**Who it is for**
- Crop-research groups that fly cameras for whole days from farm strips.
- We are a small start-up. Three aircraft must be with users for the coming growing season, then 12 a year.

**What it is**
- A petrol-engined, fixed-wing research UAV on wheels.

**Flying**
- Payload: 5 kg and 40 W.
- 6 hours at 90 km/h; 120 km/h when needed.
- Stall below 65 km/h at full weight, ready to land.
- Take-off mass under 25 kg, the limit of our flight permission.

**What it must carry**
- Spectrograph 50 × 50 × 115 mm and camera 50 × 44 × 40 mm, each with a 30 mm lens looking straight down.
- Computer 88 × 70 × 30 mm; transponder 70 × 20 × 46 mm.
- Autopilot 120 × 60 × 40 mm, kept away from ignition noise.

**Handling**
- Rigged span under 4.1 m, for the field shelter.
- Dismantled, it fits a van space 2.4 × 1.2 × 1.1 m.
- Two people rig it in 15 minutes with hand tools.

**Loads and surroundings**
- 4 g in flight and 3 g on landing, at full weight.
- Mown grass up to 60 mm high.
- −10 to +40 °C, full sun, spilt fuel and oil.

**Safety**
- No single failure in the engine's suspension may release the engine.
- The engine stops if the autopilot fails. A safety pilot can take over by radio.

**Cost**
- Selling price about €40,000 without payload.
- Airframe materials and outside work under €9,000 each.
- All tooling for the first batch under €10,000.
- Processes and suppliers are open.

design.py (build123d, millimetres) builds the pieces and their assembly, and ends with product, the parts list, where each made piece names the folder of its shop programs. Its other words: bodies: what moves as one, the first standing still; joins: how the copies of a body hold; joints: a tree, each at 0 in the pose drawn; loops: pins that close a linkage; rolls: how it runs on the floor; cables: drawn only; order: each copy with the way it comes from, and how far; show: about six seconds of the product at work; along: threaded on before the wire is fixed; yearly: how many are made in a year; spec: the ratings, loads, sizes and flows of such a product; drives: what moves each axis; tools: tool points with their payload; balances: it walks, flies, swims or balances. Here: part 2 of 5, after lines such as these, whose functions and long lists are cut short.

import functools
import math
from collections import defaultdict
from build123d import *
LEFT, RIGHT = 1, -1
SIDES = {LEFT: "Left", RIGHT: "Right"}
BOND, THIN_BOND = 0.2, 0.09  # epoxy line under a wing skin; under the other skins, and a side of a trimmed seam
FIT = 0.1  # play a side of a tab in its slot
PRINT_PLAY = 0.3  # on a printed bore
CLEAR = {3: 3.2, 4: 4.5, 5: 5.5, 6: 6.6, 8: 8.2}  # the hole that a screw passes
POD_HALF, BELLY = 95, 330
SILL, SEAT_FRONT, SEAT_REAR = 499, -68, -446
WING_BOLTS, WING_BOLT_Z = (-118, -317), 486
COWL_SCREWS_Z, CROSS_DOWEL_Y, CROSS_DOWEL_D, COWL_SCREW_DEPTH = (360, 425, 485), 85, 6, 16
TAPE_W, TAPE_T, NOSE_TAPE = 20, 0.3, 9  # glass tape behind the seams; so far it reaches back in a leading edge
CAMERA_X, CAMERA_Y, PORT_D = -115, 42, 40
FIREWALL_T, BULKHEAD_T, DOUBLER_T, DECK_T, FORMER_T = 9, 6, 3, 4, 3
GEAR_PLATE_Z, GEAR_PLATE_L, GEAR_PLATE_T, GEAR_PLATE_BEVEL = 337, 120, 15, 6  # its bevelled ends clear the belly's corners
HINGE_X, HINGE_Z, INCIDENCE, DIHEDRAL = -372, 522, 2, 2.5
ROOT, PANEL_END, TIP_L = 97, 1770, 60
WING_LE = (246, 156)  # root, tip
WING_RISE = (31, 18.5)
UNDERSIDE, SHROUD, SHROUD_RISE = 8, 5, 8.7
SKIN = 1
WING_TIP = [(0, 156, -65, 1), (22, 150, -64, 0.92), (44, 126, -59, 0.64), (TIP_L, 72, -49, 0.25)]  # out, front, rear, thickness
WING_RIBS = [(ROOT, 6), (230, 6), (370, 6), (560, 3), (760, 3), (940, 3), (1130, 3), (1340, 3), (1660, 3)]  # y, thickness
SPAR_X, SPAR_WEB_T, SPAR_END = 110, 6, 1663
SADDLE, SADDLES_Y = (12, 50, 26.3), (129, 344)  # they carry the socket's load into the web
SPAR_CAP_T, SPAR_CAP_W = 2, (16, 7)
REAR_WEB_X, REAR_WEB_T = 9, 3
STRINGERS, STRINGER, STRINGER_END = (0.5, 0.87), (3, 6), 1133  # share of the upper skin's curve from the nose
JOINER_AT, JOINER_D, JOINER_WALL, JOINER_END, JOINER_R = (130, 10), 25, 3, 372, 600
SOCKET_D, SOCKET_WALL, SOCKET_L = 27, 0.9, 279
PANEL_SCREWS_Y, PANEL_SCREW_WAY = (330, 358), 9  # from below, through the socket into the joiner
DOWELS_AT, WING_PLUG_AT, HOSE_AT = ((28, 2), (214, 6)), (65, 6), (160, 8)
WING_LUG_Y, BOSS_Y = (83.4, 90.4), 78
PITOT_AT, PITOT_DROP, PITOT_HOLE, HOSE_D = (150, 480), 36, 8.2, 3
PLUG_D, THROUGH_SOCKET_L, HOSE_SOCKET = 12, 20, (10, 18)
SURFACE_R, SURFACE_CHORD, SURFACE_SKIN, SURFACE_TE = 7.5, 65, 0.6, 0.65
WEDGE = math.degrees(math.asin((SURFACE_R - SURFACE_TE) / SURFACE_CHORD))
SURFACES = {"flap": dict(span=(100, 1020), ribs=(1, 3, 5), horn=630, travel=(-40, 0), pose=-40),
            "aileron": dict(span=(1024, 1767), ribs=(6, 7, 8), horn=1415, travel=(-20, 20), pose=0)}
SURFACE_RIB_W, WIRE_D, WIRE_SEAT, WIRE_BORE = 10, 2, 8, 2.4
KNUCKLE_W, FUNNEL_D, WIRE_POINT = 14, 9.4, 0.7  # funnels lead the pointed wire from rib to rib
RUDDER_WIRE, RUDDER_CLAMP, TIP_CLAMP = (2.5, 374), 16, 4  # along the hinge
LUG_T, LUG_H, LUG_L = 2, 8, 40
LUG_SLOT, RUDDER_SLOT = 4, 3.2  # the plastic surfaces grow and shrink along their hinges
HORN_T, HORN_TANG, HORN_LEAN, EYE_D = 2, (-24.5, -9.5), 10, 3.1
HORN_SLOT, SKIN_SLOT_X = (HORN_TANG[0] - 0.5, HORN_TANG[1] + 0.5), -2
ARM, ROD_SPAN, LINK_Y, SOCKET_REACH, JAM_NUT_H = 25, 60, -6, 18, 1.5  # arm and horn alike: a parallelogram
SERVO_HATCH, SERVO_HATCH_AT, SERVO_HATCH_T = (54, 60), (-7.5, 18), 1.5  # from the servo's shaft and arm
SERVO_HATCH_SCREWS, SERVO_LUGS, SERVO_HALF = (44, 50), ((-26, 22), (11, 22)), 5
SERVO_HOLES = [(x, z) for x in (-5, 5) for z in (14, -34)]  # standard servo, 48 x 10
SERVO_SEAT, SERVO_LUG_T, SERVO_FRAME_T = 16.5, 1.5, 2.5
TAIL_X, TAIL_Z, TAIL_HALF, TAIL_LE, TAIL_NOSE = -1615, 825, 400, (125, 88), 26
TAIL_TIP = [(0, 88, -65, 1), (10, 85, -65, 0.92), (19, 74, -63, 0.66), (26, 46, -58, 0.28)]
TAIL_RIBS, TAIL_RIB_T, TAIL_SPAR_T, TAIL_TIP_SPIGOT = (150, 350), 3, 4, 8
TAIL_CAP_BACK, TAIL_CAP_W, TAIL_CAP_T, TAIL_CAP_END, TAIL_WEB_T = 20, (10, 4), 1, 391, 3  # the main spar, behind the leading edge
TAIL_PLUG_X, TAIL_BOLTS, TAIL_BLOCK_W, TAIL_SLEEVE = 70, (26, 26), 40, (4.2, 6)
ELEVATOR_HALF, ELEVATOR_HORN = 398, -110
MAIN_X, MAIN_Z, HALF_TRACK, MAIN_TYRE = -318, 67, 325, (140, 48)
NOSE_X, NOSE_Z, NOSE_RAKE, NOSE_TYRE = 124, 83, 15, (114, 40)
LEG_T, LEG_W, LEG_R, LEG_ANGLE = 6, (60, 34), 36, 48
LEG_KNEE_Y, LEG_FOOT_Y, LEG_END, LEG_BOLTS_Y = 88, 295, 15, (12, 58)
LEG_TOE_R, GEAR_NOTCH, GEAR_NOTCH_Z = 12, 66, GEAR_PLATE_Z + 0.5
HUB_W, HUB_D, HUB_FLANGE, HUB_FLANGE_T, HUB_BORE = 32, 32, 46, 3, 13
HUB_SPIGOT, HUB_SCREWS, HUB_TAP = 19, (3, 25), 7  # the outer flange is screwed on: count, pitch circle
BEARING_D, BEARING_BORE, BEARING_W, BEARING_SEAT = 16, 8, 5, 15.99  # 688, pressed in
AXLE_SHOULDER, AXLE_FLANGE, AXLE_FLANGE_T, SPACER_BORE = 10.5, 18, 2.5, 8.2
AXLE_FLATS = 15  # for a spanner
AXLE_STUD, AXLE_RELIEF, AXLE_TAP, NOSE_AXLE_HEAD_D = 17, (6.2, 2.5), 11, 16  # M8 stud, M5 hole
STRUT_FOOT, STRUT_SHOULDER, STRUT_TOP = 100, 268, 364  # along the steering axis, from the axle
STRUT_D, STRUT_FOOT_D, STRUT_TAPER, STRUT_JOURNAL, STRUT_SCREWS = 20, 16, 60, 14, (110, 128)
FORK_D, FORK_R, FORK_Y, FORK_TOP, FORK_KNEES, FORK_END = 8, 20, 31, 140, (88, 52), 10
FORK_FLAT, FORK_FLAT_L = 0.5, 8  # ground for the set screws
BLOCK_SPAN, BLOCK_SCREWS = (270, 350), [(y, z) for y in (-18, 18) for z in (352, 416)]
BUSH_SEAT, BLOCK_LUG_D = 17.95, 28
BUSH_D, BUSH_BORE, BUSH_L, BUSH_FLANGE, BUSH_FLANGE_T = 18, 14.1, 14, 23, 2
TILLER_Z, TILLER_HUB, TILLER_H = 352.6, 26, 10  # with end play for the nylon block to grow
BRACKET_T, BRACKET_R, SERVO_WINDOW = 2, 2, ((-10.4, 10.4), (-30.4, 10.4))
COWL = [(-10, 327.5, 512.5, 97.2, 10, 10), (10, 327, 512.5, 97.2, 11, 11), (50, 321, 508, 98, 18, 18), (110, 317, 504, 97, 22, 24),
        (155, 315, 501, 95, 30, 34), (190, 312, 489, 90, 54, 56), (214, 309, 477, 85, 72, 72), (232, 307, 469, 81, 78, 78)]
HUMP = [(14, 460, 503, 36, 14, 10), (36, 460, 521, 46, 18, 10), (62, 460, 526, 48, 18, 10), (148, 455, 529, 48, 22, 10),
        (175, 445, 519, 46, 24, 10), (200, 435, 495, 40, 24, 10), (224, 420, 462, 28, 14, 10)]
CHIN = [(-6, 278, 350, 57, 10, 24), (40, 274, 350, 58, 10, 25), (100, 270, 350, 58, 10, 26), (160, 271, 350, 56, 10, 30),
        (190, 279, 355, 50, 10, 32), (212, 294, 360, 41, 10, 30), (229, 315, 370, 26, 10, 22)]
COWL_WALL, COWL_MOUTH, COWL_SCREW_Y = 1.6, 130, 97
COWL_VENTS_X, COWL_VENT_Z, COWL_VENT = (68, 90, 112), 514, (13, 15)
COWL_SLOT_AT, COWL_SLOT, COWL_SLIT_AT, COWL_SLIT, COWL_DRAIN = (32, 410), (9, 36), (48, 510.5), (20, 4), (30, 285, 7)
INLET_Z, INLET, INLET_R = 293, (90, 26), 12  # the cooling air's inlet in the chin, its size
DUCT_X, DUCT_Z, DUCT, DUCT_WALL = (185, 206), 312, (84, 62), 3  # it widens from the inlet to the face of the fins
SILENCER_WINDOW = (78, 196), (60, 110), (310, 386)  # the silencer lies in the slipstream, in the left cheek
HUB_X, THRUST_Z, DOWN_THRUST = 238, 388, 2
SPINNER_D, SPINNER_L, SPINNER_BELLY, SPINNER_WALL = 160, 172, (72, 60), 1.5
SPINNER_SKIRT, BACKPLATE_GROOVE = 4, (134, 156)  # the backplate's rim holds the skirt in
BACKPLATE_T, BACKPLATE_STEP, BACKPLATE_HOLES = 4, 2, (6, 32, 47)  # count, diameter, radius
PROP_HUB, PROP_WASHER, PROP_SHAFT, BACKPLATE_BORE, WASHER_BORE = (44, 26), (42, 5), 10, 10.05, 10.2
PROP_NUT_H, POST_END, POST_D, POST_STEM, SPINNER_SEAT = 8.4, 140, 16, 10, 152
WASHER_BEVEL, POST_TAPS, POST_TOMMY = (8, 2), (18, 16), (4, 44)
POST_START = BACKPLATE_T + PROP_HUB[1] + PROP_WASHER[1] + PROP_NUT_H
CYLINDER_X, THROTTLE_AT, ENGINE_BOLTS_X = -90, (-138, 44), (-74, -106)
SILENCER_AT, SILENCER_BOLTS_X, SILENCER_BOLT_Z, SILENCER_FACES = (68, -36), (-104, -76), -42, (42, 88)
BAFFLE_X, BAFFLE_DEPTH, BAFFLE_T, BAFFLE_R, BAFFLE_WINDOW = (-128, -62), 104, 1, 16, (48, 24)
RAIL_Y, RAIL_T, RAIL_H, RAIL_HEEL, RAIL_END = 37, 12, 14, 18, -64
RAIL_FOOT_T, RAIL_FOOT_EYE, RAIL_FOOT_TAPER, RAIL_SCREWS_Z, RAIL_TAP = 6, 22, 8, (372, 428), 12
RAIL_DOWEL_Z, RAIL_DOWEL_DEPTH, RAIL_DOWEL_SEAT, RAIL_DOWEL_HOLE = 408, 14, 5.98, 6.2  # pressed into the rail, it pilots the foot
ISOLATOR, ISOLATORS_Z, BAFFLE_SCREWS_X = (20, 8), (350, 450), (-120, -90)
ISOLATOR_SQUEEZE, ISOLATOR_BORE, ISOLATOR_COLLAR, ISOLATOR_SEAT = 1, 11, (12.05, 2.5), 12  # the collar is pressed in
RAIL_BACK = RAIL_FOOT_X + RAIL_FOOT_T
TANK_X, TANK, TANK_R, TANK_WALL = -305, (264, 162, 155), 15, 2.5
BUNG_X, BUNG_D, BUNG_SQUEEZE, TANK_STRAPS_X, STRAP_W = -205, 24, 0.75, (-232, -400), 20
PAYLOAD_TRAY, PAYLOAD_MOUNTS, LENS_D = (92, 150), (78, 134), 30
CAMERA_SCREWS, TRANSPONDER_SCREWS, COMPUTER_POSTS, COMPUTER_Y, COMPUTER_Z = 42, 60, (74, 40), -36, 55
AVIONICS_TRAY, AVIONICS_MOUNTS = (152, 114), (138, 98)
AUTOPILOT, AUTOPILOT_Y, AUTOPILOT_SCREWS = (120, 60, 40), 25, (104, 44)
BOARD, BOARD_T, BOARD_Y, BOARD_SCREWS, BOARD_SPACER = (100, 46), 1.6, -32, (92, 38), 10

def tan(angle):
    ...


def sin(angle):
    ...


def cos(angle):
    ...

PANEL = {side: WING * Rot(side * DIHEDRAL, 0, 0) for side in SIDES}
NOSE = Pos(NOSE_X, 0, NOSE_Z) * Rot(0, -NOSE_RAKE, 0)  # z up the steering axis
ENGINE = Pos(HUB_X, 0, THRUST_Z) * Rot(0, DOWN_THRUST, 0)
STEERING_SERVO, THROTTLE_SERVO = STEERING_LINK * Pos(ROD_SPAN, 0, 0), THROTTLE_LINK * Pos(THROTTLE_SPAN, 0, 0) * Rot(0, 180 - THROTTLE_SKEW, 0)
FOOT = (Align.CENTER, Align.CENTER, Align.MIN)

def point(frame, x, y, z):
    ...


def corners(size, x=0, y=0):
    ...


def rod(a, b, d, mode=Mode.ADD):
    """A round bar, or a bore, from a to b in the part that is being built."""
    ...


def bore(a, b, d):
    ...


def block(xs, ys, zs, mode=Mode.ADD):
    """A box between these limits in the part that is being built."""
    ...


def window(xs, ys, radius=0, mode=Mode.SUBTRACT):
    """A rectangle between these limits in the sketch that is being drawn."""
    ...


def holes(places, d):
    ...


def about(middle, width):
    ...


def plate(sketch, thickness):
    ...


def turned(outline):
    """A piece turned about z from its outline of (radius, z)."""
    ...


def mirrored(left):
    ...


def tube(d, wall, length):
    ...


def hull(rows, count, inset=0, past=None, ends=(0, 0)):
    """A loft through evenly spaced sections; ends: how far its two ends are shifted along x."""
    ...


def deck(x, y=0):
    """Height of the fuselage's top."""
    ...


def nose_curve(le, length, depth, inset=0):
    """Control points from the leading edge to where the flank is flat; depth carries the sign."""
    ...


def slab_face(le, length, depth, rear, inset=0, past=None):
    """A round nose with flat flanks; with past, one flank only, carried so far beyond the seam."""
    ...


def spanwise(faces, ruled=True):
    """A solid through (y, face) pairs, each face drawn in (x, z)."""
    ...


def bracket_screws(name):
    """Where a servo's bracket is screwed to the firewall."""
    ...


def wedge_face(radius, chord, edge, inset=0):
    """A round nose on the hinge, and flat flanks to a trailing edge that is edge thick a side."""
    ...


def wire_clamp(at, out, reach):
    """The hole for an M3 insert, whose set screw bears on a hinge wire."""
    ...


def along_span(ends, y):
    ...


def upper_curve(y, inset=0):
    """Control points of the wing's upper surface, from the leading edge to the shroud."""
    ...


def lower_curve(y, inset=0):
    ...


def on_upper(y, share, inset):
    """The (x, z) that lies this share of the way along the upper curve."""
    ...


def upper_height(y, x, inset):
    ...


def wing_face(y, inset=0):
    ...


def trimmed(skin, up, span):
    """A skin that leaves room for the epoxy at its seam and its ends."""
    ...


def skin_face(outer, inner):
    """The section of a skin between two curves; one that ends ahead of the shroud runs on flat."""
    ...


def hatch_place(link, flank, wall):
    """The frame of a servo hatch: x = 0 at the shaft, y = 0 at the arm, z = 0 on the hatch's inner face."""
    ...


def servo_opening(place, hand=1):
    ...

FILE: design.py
FLOOR = SKIN + THIN_BOND - UNDERSIDE  # what lies on the lower skin starts here
INSIDE_ROOT = ROOT + WING_RIBS[0][1] + FIT  # what butts on the root rib starts here


def cap_width(y):
    return SPAR_CAP_W[0] + (SPAR_CAP_W[1] - SPAR_CAP_W[0]) * (y - ROOT) / (SPAR_END - ROOT)


def cap_top(y):
    """The upper spar cap runs straight from the root to the last rib, under the skin."""
    a, b = (min(upper_height(at, x, SKIN + BOND) for x in about(SPAR_X, cap_width(at))) for at in (ROOT, SPAR_END))
    return a + (b - a) * (y - ROOT) / (SPAR_END - ROOT)


def halving(y):
    """Where the slots of spar web and rib meet."""
    return (FLOOR + cap_top(y)) / 2


def wing_body(inset):
    return spanwise([(y, wing_face(y, inset)) for y in (ROOT, PANEL_END)])


@functools.cache
def make_left_nose_tape():
    span = INSIDE_ROOT, PANEL_END - 11
    with BuildPart() as tape:
        with BuildSketch():
            Polygon(*[(along_span(WING_LE, y), y) for y in span], *[(along_span(WING_LE, y) - NOSE_TAPE, y) for y in span[::-1]], align=None)
        extrude(amount=WING_RISE[0], both=True)
        add(wing_body(SKIN + THIN_BOND), mode=Mode.INTERSECT)
        add(wing_body(SKIN + THIN_BOND + TAPE_T), mode=Mode.SUBTRACT)
    return tape.part


@functools.cache
def make_left_spar_bead():
    """Thickened epoxy, which fills the wedge between the flat upper cap and the curved skin."""
    with BuildPart() as bead:
        for y in (ROOT + THIN_BOND, SPAR_END):
            with BuildSketch(Plane.XZ.offset(-y)):
                window(about(SPAR_X, cap_width(y)), (cap_top(y), cap_top(y) + 5), mode=Mode.ADD)
        loft()
        add(wing_body(SKIN + THIN_BOND / 2), mode=Mode.INTERSECT)
    return bead.part


def stringer_seat(share, y):
    """Where a stringer meets the upper skin in the section at y, and the way out through the skin."""
    middle = (INSIDE_ROOT + STRINGER_END) / 2
    along = on_upper(middle, share - 0.01, SKIN) - on_upper(middle, share + 0.01, SKIN)
    return on_upper(y, share, SKIN + BOND), Vector(-along.Y, along.X).normalized()


def make_stringer():
    with BuildSketch() as outline:
        window((0, STRINGER_END - INSIDE_ROOT), (-STRINGER[1], 0), mode=Mode.ADD)
    return plate(outline, STRINGER[0])


def wing_rib(number):
    y, thickness = WING_RIBS[number]
    out, le = y + thickness, along_span(WING_LE, y)
    stringers = [stringer_seat(share, y + thickness / 2) for share in STRINGERS if ROOT < y < STRINGER_END]
    with BuildSketch() as lightening:
        if number:
            window((LUG_L + 4, SPAR_X - 14), (-10, 40), mode=Mode.ADD)
            window((SPAR_X + (42 if y < JOINER_END else 12), le - 20), (-10, 40), mode=Mode.ADD)
            add(wing_face(out, 5.5), mode=Mode.INTERSECT)
        for at, up in stringers:
            holes([at - up * 3], 15)
    with BuildSketch() as outline:
        add(wing_face(out, SKIN + BOND))
        window((0, REAR_WEB_X + REAR_WEB_T), (-20, 20))
        window((REAR_WEB_X, REAR_WEB_X + REAR_WEB_T + 1), about(0, LUG_H), mode=Mode.ADD)
        notch = about(SPAR_X, cap_width(y) + 2 * FIT)
        window(notch, (-20, FLOOR + SPAR_CAP_T + FIT))
        window(notch, (cap_top(out) - SPAR_CAP_T - FIT, 40))
        window(about(SPAR_X, SPAR_WEB_T + 2 * FIT), (-20, halving(y) + FIT))
        for at, up in stringers:
            with Locations(at):
                Rectangle(STRINGER[0] + 4 * FIT, 2 * (STRINGER[1] + FIT), math.degrees(math.atan2(-up.X, up.Y)), mode=Mode.SUBTRACT)
        if y < JOINER_END:
            holes([JOINER_AT], SOCKET_D + 2 * FIT)
        if number:
            window((le - NOSE_TAPE - 1, le), (-20, 20))
            add(lightening.sketch, mode=Mode.SUBTRACT)
        else:
            holes(DOWELS_AT, 6 + FIT)
            holes([HOSE_AT], 6)
            holes([WING_PLUG_AT], PLUG_D + 2 * FIT)
    return plate(outline, thickness)


def make_spar_cap():
    with BuildSketch() as outline:
        Polygon(*[(y - ROOT, s * cap_width(y) / 2) for y, s in ((ROOT, 1), (ROOT, -1), (SPAR_END, -1), (SPAR_END, 1))], align=None)
    return plate(outline, SPAR_CAP_T)


def make_spar_web():
    foot = FLOOR + SPAR_CAP_T + FIT
    with BuildSketch() as outline:
        Polygon((ROOT, foot), (SPAR_END, foot), *[(y, cap_top(y) - SPAR_CAP_T - FIT) for y in (SPAR_END, ROOT)], align=None)
        for y, thickness in WING_RIBS:
            window((y - FIT, y + thickness + FIT), (halving(y), 40))
    return plate(outline, SPAR_WEB_T)


def lug_y(y, thickness):
    """A hinge lug is bonded to the outer face of its rib."""
    return y + thickness + FIT / 2 + LUG_T / 2


def make_rear_web():
    hinged = [k for surface in SURFACES.values() for k in surface["ribs"]]
    with BuildSketch() as outline:
        Polygon((ROOT, FLOOR), (PANEL_END, FLOOR), *[(y, upper_height(y, REAR_WEB_X, SKIN + THIN_BOND)) for y in (PANEL_END, ROOT)], align=None)
        for k, (y, thickness) in enumerate(WING_RIBS):
            window((y - FIT, y + thickness + FIT + (LUG_T + FIT if k in hinged else 0)), about(0, LUG_H + 2 * FIT))
    return plate(outline, REAR_WEB_T)


def make_joiner_socket():
    """Its x points down in the wing."""
    with BuildPart() as socket:
        add(tube(SOCKET_D, SOCKET_WALL, SOCKET_L))
        for y in PANEL_SCREWS_Y:
            bore((0, 0, y - ROOT), (SOCKET_D, 0, y - ROOT), CLEAR[4])
    return socket.part


def make_socket_saddle():
    depth, length, height = SADDLE
    web, foot = SPAR_X + SPAR_WEB_T / 2, FLOOR + SPAR_CAP_T + FIT
    with BuildPart() as saddle:
        with BuildSketch(Plane.XZ):
            window((web, web + depth), (foot, foot + height), mode=Mode.ADD)
            holes([JOINER_AT], SOCKET_D + PRINT_PLAY)
        extrude(amount=length / 2, both=True)
    return saddle.part


def joiner_holes():
    """The middle of the joiner at each panel screw, and the way down from there."""
    reach = [y - JOINER_AT[1] * tan(DIHEDRAL) for y in PANEL_SCREWS_Y]
    return [(Vector(0, side * r * cos(DIHEDRAL), r * sin(DIHEDRAL)), Vector(0, side * sin(DIHEDRAL), -cos(DIHEDRAL))) for side in SIDES for r in reach]


def make_joiner():
    end = (JOINER_END * cos(DIHEDRAL), JOINER_END * sin(DIHEDRAL))
    with BuildPart() as joiner:
        with BuildLine(Plane.YZ) as path:
            FilletPolyline((-end[0], end[1]), (0, 0), end, radius=JOINER_R)
        with BuildSketch(Plane(path.line @ 0, z_dir=path.line % 0)):
            Circle(JOINER_D / 2)
            Circle(JOINER_D / 2 - JOINER_WALL, mode=Mode.SUBTRACT)
        sweep(path=path.line)
        for at, down in joiner_holes():
            bore(at, at + down * JOINER_D, 4)
    return joiner.part


def tip_body(rows, upper, lower, trailing):
    """A tip through rows of (out, front, rear, thickness); upper and lower are the curves at its root."""
    faces = []
    for out, front, rear, thickness in rows:
        stretch = (front - rear) / (rows[0][1] - rows[0][2])
        drawn = lambda curve: [(rear + (x - rows[0][2]) * stretch, z * thickness) for x, z in curve]
        with BuildSketch() as sketch:
            with BuildLine():
                Bezier(*drawn(upper))
                Polyline(*drawn([upper[-1], *trailing, lower[-1]]))
                Bezier(*drawn(lower))
            make_face()
        faces.append((out, sketch.face()))
    return spanwise(faces, False)


@functools.cache
def make_left_wing_tip():
    trailing = [(-SURFACE_CHORD, 2 * SURFACE_TE - UNDERSIDE), (-SURFACE_CHORD, -UNDERSIDE)]
    with BuildPart() as tip:
        add(tip_body(WING_TIP, upper_curve(PANEL_END), lower_curve(PANEL_END), trailing))
        with BuildSketch(Plane.XZ):
            add(wing_face(PANEL_END, SKIN + BOND))
            window((0, REAR_WEB_X + REAR_WEB_T + BOND), (-20, 20))
        extrude(amount=10)
        with BuildSketch(Plane.XZ.offset(10)):
            add(wing_face(PANEL_END, 3.2))
            window((0, 15), (-20, 20))
            window((WING_LE[1] - 16, 200), (-20, 20))
        extrude(amount=-30, mode=Mode.SUBTRACT)
        bore((0, 0, 0), (0, WIRE_SEAT + 0.5, 0), WIRE_BORE)
    return tip.part


def make_right_wing_tip():
    return mirrored(make_left_wing_tip())


def fairing_body(stations, drop, foot, overrun):
    """The wing's centre section with its ramp from the deck, through these stations in y."""
    root = Edge.make_bezier(*upper_curve(ROOT))
    over = [point(PANEL[LEFT], p.X, ROOT, p.Y) for p in (root @ t for t in (0.12, 0.2, 0.32, 0.46, 0.62, 0.8, 1))]
    edge = point(PANEL[LEFT], -SURFACE_CHORD, ROOT, 2 * SURFACE_TE - UNDERSIDE)
    front, rear = SEAT_FRONT - 1 + overrun, SEAT_REAR + 1 - overrun
    faces = []
    for y in stations:
        sink = (ROOT - y) * tan(DIHEDRAL) + drop
        top = [(front, deck(front, y) - drop), (front - 30, (deck(front, y) + deck(front)) / 2 + 8 - drop), (front - 56 - overrun, 537 - sink), *[(p.X, p.Z - sink) for p in over]]
        with BuildSketch() as sketch:
            with BuildLine():
                add(Edge.make_spline([Vector(*p) for p in top], parameters=[front - x for x, _ in top]))
                Polyline(top[-1], (edge.X, edge.Z - drop), (rear, deck(rear, y) - drop), (rear, foot), (front, foot), top[0])
            make_face()
        faces.append((y, sketch.face()))
    return spanwise(faces)


def wing_centre(hose):
    at = lambda place, y: point(PANEL[LEFT], place[0], y, place[1])
    with BuildPart() as centre:
        add(fairing_body((0, POD_HALF - 8, POD_HALF - 2, POD_HALF), 0, SILL + FIT, 0))
        add(fairing_body((2, POD_HALF - 7, POD_HALF - 3), 1.8, SILL - 5, 1), mode=Mode.SUBTRACT)
        add(fairing_body((-1, 3), 5, SILL - 6, 2), mode=Mode.SUBTRACT)
        for x in WING_BOLTS:  # lugs inside the fuselage sides
            with BuildSketch(Plane.XZ.offset(-WING_LUG_Y[1])):
                window(about(x, 26), (WING_BOLT_Z - 12, SILL + 20), 10, Mode.ADD)
            extrude(amount=WING_LUG_Y[1] - WING_LUG_Y[0])
            block(about(x, 26), (WING_LUG_Y[1] - 1, POD_HALF - 1), (SILL + FIT, SILL + 12))
            bore((x, WING_LUG_Y[0], WING_BOLT_Z), (x, WING_LUG_Y[1], WING_BOLT_Z), 6)
        for place, held, start in [(JOINER_AT, JOINER_D, BOSS_Y - 12), (WING_PLUG_AT, PLUG_D, BOSS_Y + 7), *[(p, 6, BOSS_Y + 5) for p in DOWELS_AT],
                                   *([(HOSE_AT, HOSE_SOCKET[0], BOSS_Y + 7)] if hose else [])]:
            rod(at(place, start), at(place, ROOT), held + 5)
            bore(at(place, start), at(place, ROOT), held + PRINT_PLAY)
        rod(at((0, 0), POD_HALF - 2), at((0, 0), ROOT), 8)  # stops the hinge wire
    return centre.part


def make_left_wing_centre():
    return wing_centre(True)


def make_right_wing_centre():
    return mirrored(wing_centre(False))


def make_pitot_mast():
    with BuildPart() as mast:
        with BuildSketch():
            Ellipse(12, 6)
        extrude(amount=-PITOT_DROP - 5)
        Cylinder(4, 5, align=FOOT)
        bore((0, 0, 5), (0, 0, -PITOT_DROP - 2), HOSE_D + PRINT_PLAY)  # the hose is potted in
        bore((0, 0, -PITOT_DROP), (13, 0, -PITOT_DROP), 4 + PRINT_PLAY)
    return mast.part


# ---------------------------------------------------------------- control surfaces and their servos

def surface_stations(kind, side=LEFT):
    """Span, hinges and horn of a flap, an aileron or the elevator, in y."""
    if kind == "elevator":
        return (-ELEVATOR_HALF, ELEVATOR_HALF), [s * lug_y(y, TAIL_RIB_T) for s in SIDES for y in TAIL_RIBS], ELEVATOR_HORN
    surface = SURFACES[kind]
    return sorted(side * y for y in surface["span"]), [side * lug_y(*WING_RIBS[k]) for k in surface["ribs"]], side * surface["horn"]


def surface_skin(kind, side=LEFT):
    """One sheet, wrapped round the hinge and bonded at the trailing edge."""
    span, hinges, horn = surface_stations(kind, side)
    flank = math.sqrt(SURFACE_CHORD ** 2 - (SURFACE_R - SURFACE_TE) ** 2)
    with BuildPart() as skin:
        with BuildSketch(Plane.XZ.offset(-span[1])):
            with BuildLine():
                ends = []
                for r in (SURFACE_R, SURFACE_R - SURFACE_SKIN):
                    x, z = -r * sin(WEDGE), r * cos(WEDGE)
                    ThreePointArc((x, -z), (r, 0), (x, z))
                    ends.append([Line((x, s * z), (x - flank * cos(WEDGE), s * (z - flank * sin(WEDGE)))) @ 1 for s in (1, -1)])
                for outer, inner in zip(*ends):
                    Line(outer, inner)
            make_face()
        extrude(amount=span[1] - span[0])
        for y in hinges:
            block((SKIN_SLOT_X, SURFACE_R + 1), about(y, LUG_SLOT + 2 * BOND), (-10, 10), Mode.SUBTRACT)
        block(HORN_SLOT, about(horn, HORN_T + 2 * BOND), (-10, 0), Mode.SUBTRACT)
    return skin.part


def make_surface_rib():
    """It goes into the skin dry, and is pinned through the skin's slot while thin glue wicks in."""
    half, mouth, way = KNUCKLE_W / 2, FUNNEL_D / 2, WIRE_BORE / 2
    funnel = [(way, half - mouth + way), (mouth, half), (0, half)]
    with BuildPart() as rib:
        with BuildSketch(Plane.XZ):
            add(wedge_face(SURFACE_R, SURFACE_CHORD, SURFACE_TE, SURFACE_SKIN + FIT))
        extrude(amount=SURFACE_RIB_W / 2, both=True)
        rod((0, -half, 0), (0, half, 0), FUNNEL_D + 3)
        add(turned([*funnel, *[(r, -z) for r, z in funnel[::-1]]]), rotation=(90, 0, 0), mode=Mode.SUBTRACT)
        block((-LUG_H / 2 - 0.8, SURFACE_R), about(0, LUG_SLOT), (-10, 10), Mode.SUBTRACT)
        block((HORN_TANG[0] - FIT, HORN_TANG[1] + FIT), about(0, HORN_T + 2 * FIT), (-10, 1), Mode.SUBTRACT)
    return rib.part


def make_hinge_lug():
    with BuildSketch() as outline:
        Circle(LUG_H / 2)
        window((0, LUG_L), about(0, LUG_H), mode=Mode.ADD)
        chamfer(outline.vertices().group_by(Axis.X)[-1], 1.5)
        Circle(WIRE_D / 2 + 0.15, mode=Mode.SUBTRACT)
    return plate(outline, LUG_T)


def make_horn(length=ARM):
    eye = Vector(-length * sin(HORN_LEAN), -length * cos(HORN_LEAN))
    with BuildSketch() as outline:
        with BuildLine():
            rim = CenterArc(eye, 4.5, 225, 160)
            Polyline(rim @ 1, (HORN_TANG[1], -8), (HORN_TANG[1], 0.8), (HORN_TANG[0], 0.8), (HORN_TANG[0], -7), rim @ 0)
        make_face()
        holes([eye], EYE_D)
    return plate(outline, HORN_T)


WING_WIRE_L = PANEL_END + WIRE_SEAT - ROOT  # shut in by the tip and the centre section; it pulls out at the root
TAIL_WIRE_L = 2 * (TAIL_HALF + WIRE_SEAT)
RUDDER_WIRE_L = RUDDER_WIRE[1] - RUDDER_WIRE[0]


def hinge_wire(length):
    with BuildPart() as wire:
        Cylinder(WIRE_D / 2, length, align=FOOT)
        chamfer(wire.edges().filter_by(GeomType.CIRCLE), WIRE_POINT)
    return wire.part


@functools.cache
def make_servo_hatch():
    with BuildPart() as hatch:
        with BuildSketch():
            with Locations(SERVO_HATCH_AT):
                RectangleRounded(*SERVO_HATCH, 3.5)
            holes(corners(SERVO_HATCH_SCREWS, *SERVO_HATCH_AT), 2.5)
            window((-11, SERVO_HATCH[0] / 2), (-2, 3.6), 1)
        extrude(amount=-SERVO_HATCH_T)
        for x, y in SERVO_LUGS:
            rod((x, y, 0), (x, y, SERVO_HALF - SERVO_LUG_T / 2), 6)
            bore((x, y, -SERVO_HATCH_T), (x, y, SERVO_HALF), 1.7)
    return hatch.part


def make_left_servo_hatch():
    return mirrored(make_servo_hatch())


def make_servo_frame():
    with BuildPart() as frame:
        with BuildSketch():
            RectangleRounded(SERVO_HATCH[0] + 10, SERVO_HATCH[1] + 10, 5)
            RectangleRounded(SERVO_HATCH[0] - 6, SERVO_HATCH[1] - 15, 1, mode=Mode.SUBTRACT)
        extrude(amount=SERVO_FRAME_T)
        with Locations(*corners(SERVO_HATCH_SCREWS)):
            Cylinder(2.8, 5.5, align=FOOT)
            Cylinder(0.85, 5.5, align=FOOT, mode=Mode.SUBTRACT)
        block(about(0, SERVO_HATCH[0] - 6), about(0, SERVO_HATCH[1] - 15), (0, 6), Mode.SUBTRACT)
    return frame.part


# ---------------------------------------------------------------- tailplane

TAIL_ROOM = UNDERSIDE - SKIN - THIN_BOND
TAIL_CORE = TAIL_ROOM - TAIL_CAP_T - THIN_BOND  # half of the height between the caps
TAIL_SLEEVES = corners(TAIL_BOLTS, TAIL_PLUG_X)


def tail_le(y):
    return TAIL_LE[0] + (TAIL_LE[1] - TAIL_LE[0]) * abs(y) / TAIL_HALF


def tail_skin(up):
    curve = lambda y, inset: nose_curve(tail_le(y), TAIL_NOSE, up * UNDERSIDE, inset)
    with BuildPart() as skin:
        add(trimmed(spanwise([(y, skin_face(curve(y, 0), curve(y, SKIN))) for y in (-TAIL_HALF, 0, TAIL_HALF)]), up, (-TAIL_HALF, TAIL_HALF)))
        for x, y in TAIL_SLEEVES:
            bore((x, y, -10), (x, y, 10), TAIL_SLEEVE[1] + 2 * FIT)
        if up < 0:
            bore((TAIL_PLUG_X, 0, -10), (TAIL_PLUG_X, 0, 0), PLUG_D + 1)
            add(servo_opening(hatch_place(Pos(0, ELEVATOR_HORN, 0), UNDERSIDE, SKIN)), mode=Mode.SUBTRACT)
    return skin.part


def tail_cap_edges(y):
    """Rear and front edge of the main spar's caps."""
    front = tail_le(y) - TAIL_CAP_BACK
    return front - TAIL_CAP_W[0] + (TAIL_CAP_W[0] - TAIL_CAP_W[1]) * abs(y) / TAIL_CAP_END, front


def tail_web_x(y):
    """The rear face of the main spar's web."""
    return (sum(tail_cap_edges(y)) - TAIL_WEB_T) / 2


def make_tail_cap():
    """One strip from tip to tip, with a tongue that takes the four bolts."""
    stations = -TAIL_CAP_END, 0, TAIL_CAP_END
    with BuildSketch() as outline:
        Polygon(*[(tail_cap_edges(y)[1], y) for y in stations], *[(tail_cap_edges(y)[0], y) for y in stations[::-1]], align=None)
        window((TAIL_PLUG_X - TAIL_BLOCK_W / 2, tail_cap_edges(TAIL_BLOCK_W)[1]), about(0, TAIL_BLOCK_W), 3, Mode.ADD)
        fillet([v for v in outline.vertices() if abs(abs(v.Y) - TAIL_BLOCK_W / 2) < 1e-6 and abs(v.X - tail_cap_edges(v.Y)[0]) < 1e-3], 10)
        holes(TAIL_SLEEVES, TAIL_SLEEVE[1] + 2 * FIT)
        holes([(TAIL_PLUG_X, 0)], PLUG_D + 1)
    return plate(outline, TAIL_CAP_T)


def make_tail_web():
    with BuildSketch() as outline:
        window((0.3, TAIL_CAP_END), (-TAIL_CORE, TAIL_CORE), mode=Mode.ADD)
    return plate(outline, TAIL_WEB_T)


def make_tail_spar():
    with BuildSketch() as outline:
        Rectangle(2 * TAIL_HALF, 2 * TAIL_ROOM)
        for side in SIDES:
            for y in TAIL_RIBS:
                window((side * (y - FIT), side * (y + TAIL_RIB_T + LUG_T + 2 * FIT)), about(0, LUG_H + 2 * FIT))
    return plate(outline, TAIL_SPAR_T)


def tail_rib(y):
    out = y + TAIL_RIB_T
    with BuildSketch() as outline:
        window((REAR_WEB_X + TAIL_SPAR_T, tail_cap_edges(out)[0] - FIT), (-TAIL_ROOM, TAIL_ROOM), mode=Mode.ADD)
        window((REAR_WEB_X + TAIL_SPAR_T, tail_web_x(out) - FIT / 2), (-TAIL_CORE, TAIL_CORE), mode=Mode.ADD)
        window((REAR_WEB_X, REAR_WEB_X + TAIL_SPAR_T + 1), about(0, LUG_H), mode=Mode.ADD)
        window((LUG_L + 4, tail_cap_edges(out)[0] - 6), (-3.5, 3.5), 3)
    return plate(outline, TAIL_RIB_T)


def make_tail_block():
    """Between the caps' tongues, with a stem back to the rear spar."""
    rear, half = TAIL_PLUG_X - TAIL_BLOCK_W / 2, TAIL_BLOCK_W / 2
    with BuildPart() as centre:
        with BuildSketch():
            Polygon((rear, half), (rear, -half), *[(tail_web_x(y) - FIT, y) for y in (-half, 0, half)], align=None)
            window((rear - 1, rear + 1), (-4, 4), mode=Mode.ADD)
            holes(TAIL_SLEEVES, TAIL_SLEEVE[1] + PRINT_PLAY)
            holes([(TAIL_PLUG_X, 0)], PLUG_D + PRINT_PLAY)
        extrude(amount=TAIL_CORE, both=True)
        block((REAR_WEB_X + TAIL_SPAR_T + FIT, rear - 0.5), (-4, 4), (-TAIL_ROOM, TAIL_ROOM))
        block(about(TAIL_PLUG_X, PLUG_D + 2), (-half, half), (-1, TAIL_CORE), Mode.SUBTRACT)
    return centre.part


def make_tail_tip():
    curves = [nose_curve(TAIL_LE[1], TAIL_NOSE, up * UNDERSIDE) for up in (1, -1)]
    trailing = [(0, UNDERSIDE), (-SURFACE_CHORD, SURFACE_TE), (-SURFACE_CHORD, -SURFACE_TE), (0, -UNDERSIDE)]
    with BuildPart() as tip:
        add(tip_body(TAIL_TIP, *curves, trailing))
        with BuildSketch(Plane.XZ):
            add(slab_face(TAIL_LE[1], TAIL_NOSE, UNDERSIDE, REAR_WEB_X + TAIL_SPAR_T + BOND, SKIN + BOND))
        extrude(amount=TAIL_TIP_SPIGOT)
        with BuildSketch(Plane.XZ.offset(TAIL_TIP_SPIGOT)):
            add(slab_face(TAIL_LE[1] - 6, TAIL_NOSE, UNDERSIDE, 18, 3))
        extrude(amount=-20, mode=Mode.SUBTRACT)
        bore((0, 0, 0), (0, TAIL_TIP[-1][0], 0), WIRE_BORE)
        wire_clamp((0, TIP_CLAMP, 0), (0, 0, -1), UNDERSIDE + 1)
    return tip.part


# ---------------------------------------------------------------- landing gear

def leg_line():
    """The middle of the left leg's thickness in (y, z): root, knee, ankle and toe."""
    top = GEAR_PLATE_Z - LEG_T / 2
    return [(1, top), (LEG_KNEE_Y, top), (LEG_FOOT_Y, top - (LEG_FOOT_Y - LEG_KNEE_Y) * tan(LEG_ANGLE)), (LEG_FOOT_Y, MAIN_Z - LEG_END)]


def leg_taper():
    """The straight between the two bends, over which the leg narrows: its ends in (y, z)."""
    _, knee, ankle, _ = [Vector(*p) for p in leg_line()]
    down, middle = (ankle - knee).normalized(), LEG_R + LEG_T / 2
    return knee + down * middle * tan(LEG_ANGLE / 2), ankle - down * middle * tan(45 - LEG_ANGLE / 2)


def make_main_leg():
    start, end = leg_taper()
    slope = Plane((0, start.X, start.Y), x_dir=(1, 0, 0), z_dir=(0, sin(LEG_ANGLE), cos(LEG_ANGLE)))
    length, wide, narrow = (end - start).length, LEG_W[0] / 2, LEG_W[1] / 2
    with BuildPart() as leg:
        with BuildSketch(Plane.YZ):
            with BuildLine():
                FilletPolyline(*leg_line(), radius=LEG_R + LEG_T / 2)
            trace(line_width=LEG_T)
        extrude(amount=wide, both=True)
        with BuildSketch(slope):
            for s in (1, -1):
                Polygon(*[(s * x, y) for x, y in ((wide, 0), (narrow, length), (narrow, length + 90), (wide + 1, length + 90), (wide + 1, 0))][::s], align=None)
        extrude(amount=60, both=True, mode=Mode.SUBTRACT)
        fillet(leg.edges().filter_by(Axis.Y).group_by(Axis.Z)[0], LEG_TOE_R)
        for y in LEG_BOLTS_Y:
            bore((0, y, GEAR_PLATE_Z), (0, y, GEAR_PLATE_Z - LEG_T), CLEAR[6])
        bore((0, LEG_FOOT_Y - LEG_T, MAIN_Z), (0, LEG_FOOT_Y + LEG_T, MAIN_Z), CLEAR[8])
    return leg.part


def hub_screws():
    count, circle = HUB_SCREWS
    return [(circle / 2 * cos(360 * k / count), circle / 2 * sin(360 * k / count)) for k in range(count)]

def hub_outline():
    """(radius, z) from the spigot, over the barrel that the tyre slides onto, to the fixed flange."""
    half, barrel = HUB_W / 2, HUB_W / 2 - HUB_FLANGE_T
    return [(HUB_SPIGOT / 2 - 0.3, half), (HUB_SPIGOT / 2, half - 0.3), (HUB_SPIGOT / 2, barrel), (HUB_D / 2 - 0.8, barrel), (HUB_D / 2, barrel - 2.5),
            (HUB_D / 2, -barrel), (HUB_FLANGE / 2, -barrel), (HUB_FLANGE / 2, 1 - half), (HUB_FLANGE / 2 - 1, -half)]


def make_hub():
    half, seat, way = HUB_W / 2, BEARING_SEAT / 2, HUB_BORE / 2
    inside = [(way, half - BEARING_W), (seat, half - BEARING_W), (seat, half - 0.3), (seat + 0.3, half)]
    with BuildPart() as hub:
        add(turned([*inside, *hub_outline(), *[(r, -z) for r, z in inside[::-1]]]))
        for x, y in hub_screws():
            tapped((x, y, half - HUB_FLANGE_T), (0, 0, -1), 3, 0.5, HUB_TAP)
    return hub.part


def make_hub_flange():
    with BuildSketch() as outline:
        Circle(HUB_FLANGE / 2)
        holes([(0, 0)], HUB_SPIGOT + 2 * BOND)
        holes(hub_screws(), CLEAR[3])
    return plate(outline, HUB_FLANGE_T)


def make_bearing_spacer():
    return tube(AXLE_SHOULDER, (AXLE_SHOULDER - SPACER_BORE) / 2, HUB_W - 2 * BEARING_W)


JOURNAL = BEARING_BORE - 0.02
AXLE_SEAT = LEG_FOOT_Y + LEG_T / 2 - HALF_TRACK  # the leg's outer face, from the wheel's middle
NOSE_AXLE_HEAD = (-FORK_Y - 13, -FORK_Y + 8)


def axle_journal():
    """The end that both axles share, (radius, z) about the wheel's middle, tapped M5."""
    end = HUB_W / 2 - 0.2
    return [(AXLE_SHOULDER / 2, -HUB_W / 2), (JOURNAL / 2, -HUB_W / 2), (JOURNAL / 2, end - 0.4), (JOURNAL / 2 - 0.4, end), (0, end)]


def tapped(top, down, d, pitch, depth):
    """A blind tapped hole in the part that is being built: the thread, and the core drilled three pitches deeper."""
    top, down = Vector(top), Vector(down)
    bore(top, top + down * depth, d)
    bore(top, top + down * (depth + 3 * pitch), d - pitch)


def make_main_axle():
    tip, neck, relief, flange = AXLE_SEAT - AXLE_STUD, AXLE_RELIEF[0] / 2, AXLE_SEAT - AXLE_RELIEF[1], AXLE_SEAT + AXLE_FLANGE_T
    with BuildPart() as axle:
        add(turned([(0, tip), (3.2, tip), (4, tip + 0.8), (4, relief), (neck, relief), (neck, AXLE_SEAT), (AXLE_FLANGE / 2, AXLE_SEAT),
                    (AXLE_FLANGE / 2, flange), (AXLE_SHOULDER / 2, flange), *axle_journal()]))
        tapped((0, 0, axle_journal()[-1][1]), (0, 0, -1), 5, 0.8, AXLE_TAP)
        block(about(0, AXLE_FLANGE), about(0, AXLE_FLATS), (tip, HUB_W), Mode.INTERSECT)
    return axle.part


def make_nose_axle():
    (back, front), head = NOSE_AXLE_HEAD, NOSE_AXLE_HEAD_D / 2
    with BuildPart() as axle:
        add(turned([(0, back), (head - 0.5, back), (head, back + 0.5), (head, front), (AXLE_SHOULDER / 2, front), *axle_journal()]))
        tapped((0, 0, axle_journal()[-1][1]), (0, 0, -1), 5, 0.8, AXLE_TAP)
        bore((-10, 0, -FORK_Y), (10, 0, -FORK_Y), FORK_D + FIT)
        bore((0, 0, back), (0, 0, -FORK_Y), 5)
    return axle.part


def fork_line():
    return [(0, FORK_TOP), (0, FORK_KNEES[0]), (FORK_Y, FORK_KNEES[1]), (FORK_Y, -FORK_END)]


def fork_flats():
    """The limits of what is ground away under the strut's set screws and under the axle's."""
    r, across = FORK_D / 2, about(0, FORK_D)
    return [((-r - 1, FORK_FLAT - r), across, (STRUT_SCREWS[0] - FORK_FLAT_L / 2, STRUT_SCREWS[1] + FORK_FLAT_L / 2)),
            (across, (FORK_Y + r - FORK_FLAT, FORK_Y + r + 1), about(0, FORK_FLAT_L))]


def make_nose_fork():
    with BuildPart() as fork:
        with BuildLine(Plane.YZ) as path:
            FilletPolyline(*fork_line(), radius=FORK_R)
        with BuildSketch(Plane(path.line @ 0, z_dir=path.line % 0)):
            Circle(FORK_D / 2)
        sweep(path=path.line)
        for flat in fork_flats():
            block(*flat, Mode.SUBTRACT)
    return fork.part


def strut_outline():
    journal = STRUT_JOURNAL / 2 - 0.02
    return [(STRUT_FOOT_D / 2, STRUT_FOOT), (STRUT_D / 2, STRUT_FOOT + STRUT_TAPER), (STRUT_D / 2, STRUT_SHOULDER),
            (journal, STRUT_SHOULDER), (journal, STRUT_TOP - 0.5), (journal - 0.5, STRUT_TOP)]


def make_nose_strut():
    with BuildPart() as strut:
        add(turned([(0, STRUT_FOOT), *strut_outline(), (0, STRUT_TOP)]))
        bore((0, 0, STRUT_FOOT), (0, 0, FORK_TOP), FORK_D + FIT)
        for z in STRUT_SCREWS:
            bore((0, 0, z), (-STRUT_D, 0, z), 4)
    return strut.part


def make_strut_bush():
    inside, outside = BUSH_BORE / 2, BUSH_D / 2
    return turned([(inside, BUSH_FLANGE_T - 0.5), (inside, -BUSH_L), (outside - 0.5, -BUSH_L), (outside, 0.5 - BUSH_L), (outside, 0),
                   (BUSH_FLANGE / 2, 0), (BUSH_FLANGE / 2, BUSH_FLANGE_T), (inside + 0.5, BUSH_FLANGE_T)])


def make_nose_block():
    lugs = [(BLOCK_SPAN[0], BLOCK_SPAN[0] + BUSH_L + 4), (BLOCK_SPAN[1] - BUSH_L - 4, BLOCK_SPAN[1])]
    ys, zs = zip(*BLOCK_SCREWS)
    with BuildPart() as bearing:
        for low, high in lugs:
            with BuildSketch(Plane(NOSE * Pos(0, 0, low))):
                Circle(BLOCK_LUG_D / 2)
                window((-80, 0), about(0, BLOCK_LUG_D), mode=Mode.ADD)
            extrude(amount=high - low)
        with BuildSketch(Plane(NOSE * Pos(0, 0, lugs[0][1]))):
            window((-80, -10), (-2.5, 2.5), mode=Mode.ADD)
        extrude(amount=lugs[1][0] - lugs[0][1])
        split(bisect_by=Plane.YZ)
        with BuildSketch(Plane.YZ):
            window((min(ys) - 6, max(ys) + 6), (min(zs) - 24, max(zs) + 7), 5, Mode.ADD)
            holes(BLOCK_SCREWS, CLEAR[4])
        extrude(amount=6)
        seat, (low, high) = BUSH_SEAT / 2, BLOCK_SPAN
        add(NOSE * turned([(0, low), (seat + 0.6, low), (seat, low + 0.6), (seat, high - 0.6), (seat + 0.6, high), (0, high)]), mode=Mode.SUBTRACT)
    return bearing.part


def make_tiller():
    """The steering arm; its lever lies on z = 0 and points along x."""
    with BuildPart() as tiller:
        with BuildSketch():
            with BuildLine():
                hub = CenterArc((0, 0), TILLER_HUB / 2, tiller_angle(), 360 - 2 * tiller_angle())
                eye = CenterArc((ARM, 0), 4.5, -tiller_angle(), 2 * tiller_angle())
                Line(hub @ 1, eye @ 0)
                Line(eye @ 1, hub @ 0)
            make_face()
        extrude(amount=HORN_T)
        Cylinder(TILLER_HUB / 2, TILLER_H, align=FOOT)
        bore((0, 0, 0), (0, 0, TILLER_H), STRUT_JOURNAL)
        bore((ARM, 0, 0), (ARM, 0, HORN_T), EYE_D)
        bore((0, 0, TILLER_H / 2), (0, TILLER_HUB, TILLER_H / 2), 4)
    return tiller.part


def tiller_angle():
    return math.degrees(math.acos((TILLER_HUB / 2 - 4.5) / ARM))


def bracket_layout(name):
    """A servo bracket on the firewall: its frame, and its sizes from the outer corner of its one bend.
    The shelf runs along x and the leg hangs down; the throttle's stands on its head."""
    servo, rise, up = {"steering": (STEERING_SERVO, NOSE_RAKE, 1), "throttle": (THROTTLE_SERVO, -DOWN_THRUST, -1)}[name]
    seat = point(servo, 0, SERVO_SEAT + (BRACKET_T if up < 0 else 0), 0)
    shaft, corner = seat.X / cos(rise), seat.Z - seat.X * tan(rise)
    drops = [up * (corner - z) for _, z in bracket_screws(name)]
    return dict(frame=Pos(0, seat.Y, corner) * Rot(0, -rise, 0) * Rot(90 - 90 * up, 0, 0), angle=90 - up * rise, shelf=shaft + 39, leg=max(drops) + 8, width=(-15, 15),
                window=([shaft - z for z in SERVO_WINDOW[1][::-1]], SERVO_WINDOW[0]), shelf_holes=[(shaft - z, x) for x, z in SERVO_HOLES], leg_holes=drops)


def servo_bracket(name):
    size = bracket_layout(name)
    angle, (xs, ys) = size["angle"], size["window"]
    down, inward = Vector(-cos(angle), 0, -sin(angle)), Vector(sin(angle), 0, -cos(angle))
    foot, knee = down * size["leg"] + inward * BRACKET_T / 2, BRACKET_T / 2 * tan(angle / 2)
    with BuildPart() as bracket:
        with BuildSketch(Plane.XZ.offset(-size["width"][1])):
            with BuildLine():
                FilletPolyline((size["shelf"], -BRACKET_T / 2), (knee, -BRACKET_T / 2), (foot.X, foot.Z), radius=BRACKET_R + BRACKET_T / 2)
            trace(line_width=BRACKET_T)
        extrude(amount=size["width"][1] - size["width"][0], dir=(0, -1, 0))
        block(xs, ys, (-BRACKET_T, 0), Mode.SUBTRACT)
        for x, y in size["shelf_holes"]:
            bore((x, y, 0), (x, y, -BRACKET_T), CLEAR[3])
        for drop in size["leg_holes"]:
            bore(down * drop, down * drop + inward * BRACKET_T, CLEAR[4])
    return bracket.part


# ---------------------------------------------------------------- engine installation

def rail_point(x, z):
    """A place given from the propeller hub, in the rail's flat."""
    p = point(ENGINE, x, 0, z)
    return p.X, p.Z


def make_engine_rail():
    back, front = RAIL_BACK, RAIL_BACK + RAIL_HEEL
    low, high = RAIL_SCREWS_Z[0] - 8, RAIL_SCREWS_Z[1] + 8
    with BuildPart() as rail:
        with BuildSketch():
            Polygon((back, low), (front, low), rail_point(-165, -RAIL_H), rail_point(RAIL_END, -RAIL_H), rail_point(RAIL_END, 0),
                    rail_point(-175, 0), (front, high - 16), (front, high), (back, high), align=None)
            holes([(back + 19, THRUST_Z)], 20)
        extrude(amount=RAIL_T)
        for z in RAIL_SCREWS_Z:
            tapped((back, z, RAIL_T / 2), (1, 0, 0), 5, 0.8, RAIL_TAP)
        bore((back, RAIL_DOWEL_Z, RAIL_T / 2), (back + RAIL_DOWEL_DEPTH + 1, RAIL_DOWEL_Z, RAIL_T / 2), RAIL_DOWEL_SEAT)
        for x in ENGINE_BOLTS_X:
            bore((*rail_point(x, 1), RAIL_T / 2), (*rail_point(x, -RAIL_H - 1), RAIL_T / 2), 5)
        for x in BAFFLE_SCREWS_X:
            bore((*rail_point(x, -RAIL_H / 2), 0), (*rail_point(x, -RAIL_H / 2), RAIL_T), 3)
    return rail.part


def make_rail_foot():
    """Each eye is held between two isolators; the waist clears the servo brackets."""
    (low, high), half, rise = ISOLATORS_Z, RAIL_FOOT_EYE / 2 * cos(RAIL_FOOT_TAPER), RAIL_FOOT_EYE / 2 * sin(RAIL_FOOT_TAPER)
    waist = rise + (half - RAIL_T / 2) / tan(RAIL_FOOT_TAPER)
    flank = [(half, low + rise), (RAIL_T / 2, low + waist), (RAIL_T / 2, high - waist), (half, high - rise)]
    eyes = [(0, z) for z in ISOLATORS_Z]
    with BuildSketch() as outline:
        Polygon(*flank, *[(-y, z) for y, z in flank[::-1]], align=None)
        with Locations(*eyes):
            Circle(RAIL_FOOT_EYE / 2)
        holes(eyes, ISOLATOR_SEAT)
        holes([(0, z) for z in RAIL_SCREWS_Z], CLEAR[5])
        holes([(0, RAIL_DOWEL_Z)], RAIL_DOWEL_HOLE)
    return plate(outline, RAIL_FOOT_T)


BAFFLE_HALF = RAIL_Y + RAIL_T / 2


def make_baffle():
    """A trough under the rails: the duct's air can leave it only through the fins, and it shields the cowl from them."""
    y, floor = BAFFLE_HALF + BAFFLE_T / 2, -BAFFLE_DEPTH - BAFFLE_T / 2
    with BuildPart() as baffle:
        with BuildSketch(Plane.YZ.offset(BAFFLE_X[0])):
            with BuildLine():
                FilletPolyline((-y, 0), (-y, floor), (y, floor), (y, 0), radius=BAFFLE_R + BAFFLE_T / 2)
            trace(line_width=BAFFLE_T)
        extrude(amount=BAFFLE_X[1] - BAFFLE_X[0], dir=(1, 0, 0))
        with BuildSketch(Plane.XZ):
            with Locations((CYLINDER_X, SILENCER_BOLT_Z)):
                RectangleRounded(*BAFFLE_WINDOW, 3)
        extrude(amount=-2 * y, mode=Mode.SUBTRACT)
        for x in BAFFLE_SCREWS_X:
            bore((x, -2 * y, -RAIL_H / 2), (x, 2 * y, -RAIL_H / 2), 3.4)
    return baffle.part


def duct_body(wall):
    """The way of the cooling air, from ahead of the chin to the baffle."""
    with BuildPart() as duct:
        for x, z, (width, height) in ((DUCT_X[0], DUCT_Z, DUCT), (DUCT_X[1], INLET_Z, INLET), (HUB_X, INLET_Z, INLET)):
            with BuildSketch(Plane.YZ.offset(x)):
                with Locations((0, z)):
                    RectangleRounded(width + 2 * wall, height + 2 * wall, INLET_R + wall)
        loft(ruled=True)
    return duct.part


def make_cowl():
    rear, front = COWL[0][0], COWL[-1][0]
    with BuildPart() as duct:
        add(duct_body(DUCT_WALL))
        add(hull(CHIN, 16, COWL_WALL / 2, ends=(0, -1)), mode=Mode.INTERSECT)
    with BuildPart() as cowl:
        for rows, count in ((COWL, 20), (HUMP, 14), (CHIN, 16)):
            add(hull(rows, count))
        for rows, count, ends in ((COWL, 20, (-0.5, -COWL_WALL)), (HUMP, 14, (2, -2)), (CHIN, 16, (-8, -2))):
            add(hull(rows, count, COWL_WALL, ends=ends), mode=Mode.SUBTRACT)
        add(duct.part)
        add(duct_body(0), mode=Mode.SUBTRACT)
        bore((front - 3, 0, THRUST_Z), (front + 1, 0, THRUST_Z), COWL_MOUTH)
        with BuildSketch(Plane.XZ):
            with Locations(*[(x, COWL_VENT_Z) for x in COWL_VENTS_X]):
                RectangleRounded(*COWL_VENT, 3)
            with Locations(COWL_SLIT_AT):
                SlotOverall(*COWL_SLIT)
            Polygon((rear, CHIN[0][1] - 12), (24, CHIN[0][1] - 12), (CHIN[0][0] + 1, BELLY - 12), (rear, BELLY - 12), align=None)
        extrude(amount=70, both=True, mode=Mode.SUBTRACT)
        with BuildSketch(Plane.XZ.offset(POD_HALF - 10)):
            with Locations(COWL_SLOT_AT):
                RectangleRounded(*COWL_SLOT, 4)
        extrude(amount=20, mode=Mode.SUBTRACT)
        xs, ys, zs = SILENCER_WINDOW
        with BuildSketch(Plane.XZ.offset(-ys[1])):
            window(xs, zs, 16, Mode.ADD)
        extrude(amount=ys[1] - ys[0], mode=Mode.SUBTRACT)
        x, z, d = COWL_DRAIN
        bore((x, -STRUT_D, z), (x, -POD_HALF, z), d)
        with BuildSketch(Plane.XY.offset(CHIN[2][1] - 5)):  # open to the rear, so that it slides past the strut
            window((-30, point(NOSE, 0, 0, 190).X + 18), about(0, STRUT_D + 6), 12, Mode.ADD)
        extrude(amount=22, mode=Mode.SUBTRACT)
        for z in COWL_SCREWS_Z:
            for side in SIDES:
                pad, seat, outside = [(-FIREWALL_T / 2, side * y, z) for y in (POD_HALF, COWL_SCREW_Y, COWL_SCREW_Y + 2)]
                rod(pad, Vector(seat) - (0, side / 2, 0), 9)
                bore(pad, outside, CLEAR[3])
                bore(seat, outside, 7)
    return cowl.part


def make_backplate():
    count, d, radius = BACKPLATE_HOLES
    with BuildPart() as backplate:
        Cylinder(SPINNER_D / 2, BACKPLATE_T, align=FOOT)
        with BuildSketch(Plane.XY.offset(BACKPLATE_T)):
            Circle(BACKPLATE_GROOVE[1] / 2)
            Circle(BACKPLATE_GROOVE[0] / 2, mode=Mode.SUBTRACT)
        extrude(amount=-BACKPLATE_STEP, mode=Mode.SUBTRACT)
        with PolarLocations(radius, count):
            Hole(d / 2)
        Hole(BACKPLATE_BORE / 2)
    return backplate.part


def make_spinner():
    r, start, wall = SPINNER_D / 2, BACKPLATE_T, SPINNER_WALL
    with BuildPart() as spinner:
        with BuildSketch(Plane.XZ):
            with BuildLine():
                ThreePointArc((r, start), SPINNER_BELLY[::-1], (0, SPINNER_L))
                Polyline((0, SPINNER_L), (0, start), (r, start))
            make_face()
            with BuildLine():
                ThreePointArc((r - SPINNER_SKIRT, start), (SPINNER_BELLY[1] - 1.1 * wall, SPINNER_BELLY[0]), (0, SPINNER_L - 1.5 * wall))
                Polyline((0, SPINNER_L - 1.5 * wall), (0, start), (r - SPINNER_SKIRT, start))
            make_face(mode=Mode.SUBTRACT)
            Polygon((0, POST_END), (POST_STEM / 2 + 2, POST_END), (13, SPINNER_SEAT + 2), (0, SPINNER_L - 2), align=None)
            window((r - SPINNER_SKIRT, BACKPLATE_GROOVE[1] / 2 - 0.25), (start - BACKPLATE_STEP + 0.3, start + 1), mode=Mode.ADD)
            window((0, 2.75), (0, SPINNER_L))
            window((0, 4.8), (SPINNER_SEAT, SPINNER_L))
        revolve(axis=Axis.Z)
        with BuildSketch(Plane.XZ):  # the blades pass here
            window((-25, 25), (-12, BACKPLATE_T + PROP_HUB[1] + 5), 12, Mode.ADD)
        extrude(amount=r + 1, both=True, mode=Mode.SUBTRACT)
    return spinner.part


def make_prop_washer():
    inside, outside, t = WASHER_BORE / 2, PROP_WASHER[0] / 2, PROP_WASHER[1]
    return turned([(inside, 0), (outside, 0), (outside, t - WASHER_BEVEL[1]), (outside - WASHER_BEVEL[0], t), (inside, t)])


def post_outline():
    length = POST_END - POST_START
    return [(POST_D / 2, 0), (POST_D / 2, 30), (POST_STEM / 2, 36), (POST_STEM / 2, length - 0.5), (POST_STEM / 2 - 0.5, length)]


def make_spinner_post():
    length = POST_END - POST_START
    with BuildPart() as post:
        add(turned([(0, 0), *post_outline(), (0, length)]))
        tapped((0, 0, 0), (0, 0, 1), PROP_SHAFT, 1.5, POST_TAPS[0])
        tapped((0, 0, length), (0, 0, -1), 5, 0.8, POST_TAPS[1])
        bore((-POST_D, 0, POST_TOMMY[1]), (POST_D, 0, POST_TOMMY[1]), POST_TOMMY[0])  # for a tommy bar
    return post.part


# ---------------------------------------------------------------- tank, trays and board

def tank_body(inset=0):
    with BuildPart() as body:
        with Locations((0, 0, TANK[2] / 2)):
            Box(*(size - 2 * inset for size in TANK))
        fillet(body.edges(), TANK_R - inset)
    return body.part


def make_tank():
    with BuildPart() as tank:
        add(tank_body())
        add(tank_body(TANK_WALL), mode=Mode.SUBTRACT)
        bore((BUNG_X - TANK_X, 0, TANK[2] - 5), (BUNG_X - TANK_X, 0, TANK[2]), BUNG_D)
    return tank.part


def camera_screws(side):
    return [(s * CAMERA_SCREWS / 2, side * CAMERA_Y) for s in (1, -1)]


def transponder_screws():
    return [(s * TRANSPONDER_SCREWS / 2, 0) for s in (1, -1)]


def make_payload_tray():
    with BuildSketch() as outline:
        RectangleRounded(*PAYLOAD_TRAY, 5)
        holes([(0, side * CAMERA_Y) for side in SIDES], LENS_D + 2)
        holes([*corners(PAYLOAD_MOUNTS), *camera_screws(LEFT), *camera_screws(RIGHT), *transponder_screws(), *corners(COMPUTER_POSTS, 0, COMPUTER_Y)], 3.4)
    return plate(outline, DECK_T)


def make_avionics_tray():
    with BuildSketch() as outline:
        RectangleRounded(*AVIONICS_TRAY, 5)
        window((-40, 40), about(AUTOPILOT_Y, 32), 10)
        window((-36, 36), about(BOARD_Y, 26), 10)
        holes([*corners(AVIONICS_MOUNTS), *corners(AUTOPILOT_SCREWS, 0, AUTOPILOT_Y), *corners(BOARD_SCREWS, 0, BOARD_Y)], 3.4)
    return plate(outline, DECK_T)


def make_servo_board():
    with BuildSketch() as outline:
        Rectangle(*BOARD)
        holes(corners(BOARD_SCREWS), 3.2)
    return plate(outline, BOARD_T)


# ---------------------------------------------------------------- bought parts

CAP_HEADS = {3: (5.5, 3), 4: (7, 4), 5: (8.5, 5)}
BUTTON_HEADS = {3: (5.7, 1.65), 4: (7.6, 2.2), 5: (9.5, 2.75), 6: (10.5, 3.3)}
PAN_HEADS = {2.2: (4.2, 1.8), 2.9: (5.5, 2.4)}
HEX_KEYS = {3: 2, 4: 2.5, 5: 3, 6: 4}
NUTS = {3: (5.5, 2.4, 4), 8: (13, 6.8, 9.2), 10: (16, PROP_NUT_H, PROP_NUT_H)}


@functools.cache
def screw(standard, d, length):
    across, high = {"ISO4762": CAP_HEADS, "ISO7380": BUTTON_HEADS, "TAPPING": PAN_HEADS}[standard][d]
    point_l, point_r = (0.8 * d, 0.1 * d) if standard == "TAPPING" else (0.12 * d, 0.38 * d)
    shoulder, crown = (0.9 * high, 0.45 * across) if standard == "ISO4762" else (0.3 * high, 0.28 * across)
    with BuildPart() as part:
        add(turned([(0, -length), (point_r, -length), (d / 2, point_l - length), (d / 2, 0), (across / 2, 0), (across / 2, shoulder), (crown, high), (0, high)]))
        with BuildSketch(Plane.XY.offset(high)):
            RegularPolygon(HEX_KEYS.get(d, 0.55 * d) / 2, 6, major_radius=False)
        extrude(amount=-0.55 * high, mode=Mode.SUBTRACT)
    return part.part


def stud(d, length):
    """Set screws, threaded rod and dowels, from z = 0 down."""
    return turned([(0, -length), (0.38 * d, -length), (d / 2, 0.12 * d - length), (d / 2, 0), (0, 0)])


def dowel(d, length):
    return turned([(0, 0), (0.4 * d, 0), (d / 2, 0.1 * d), (d / 2, length - 0.1 * d), (0.4 * d, length), (0, length)])


def nut(d):
    across, high, overall = NUTS[d]
    with BuildPart() as part:
        with BuildSketch():
            RegularPolygon(across / 2, 6, major_radius=False)
        extrude(amount=high)
        Cylinder(0.46 * across, overall, align=FOOT)
        Hole(d / 2)
    return part.part


def ring(inside, outside, low, high):
    return turned([(inside / 2, low), (outside / 2, low), (outside / 2, high), (inside / 2, high)])


def bearing_ring(inside, outside):
    r, c = (inside / 2, outside / 2), 0.3
    if inside == BEARING_BORE:
        return turned([(r[0] + c, 0), (r[1], 0), (r[1], BEARING_W), (r[0] + c, BEARING_W), (r[0], BEARING_W - c), (r[0], c)])
    return turned([(r[0], 0), (r[1] - c, 0), (r[1], c), (r[1], BEARING_W - c), (r[1] - c, BEARING_W), (r[0], BEARING_W)])


T_NUTS = {3: (10, 5), 4: (12, 8), 5: (15, 6), 6: (19, 11)}  # flange, barrel length
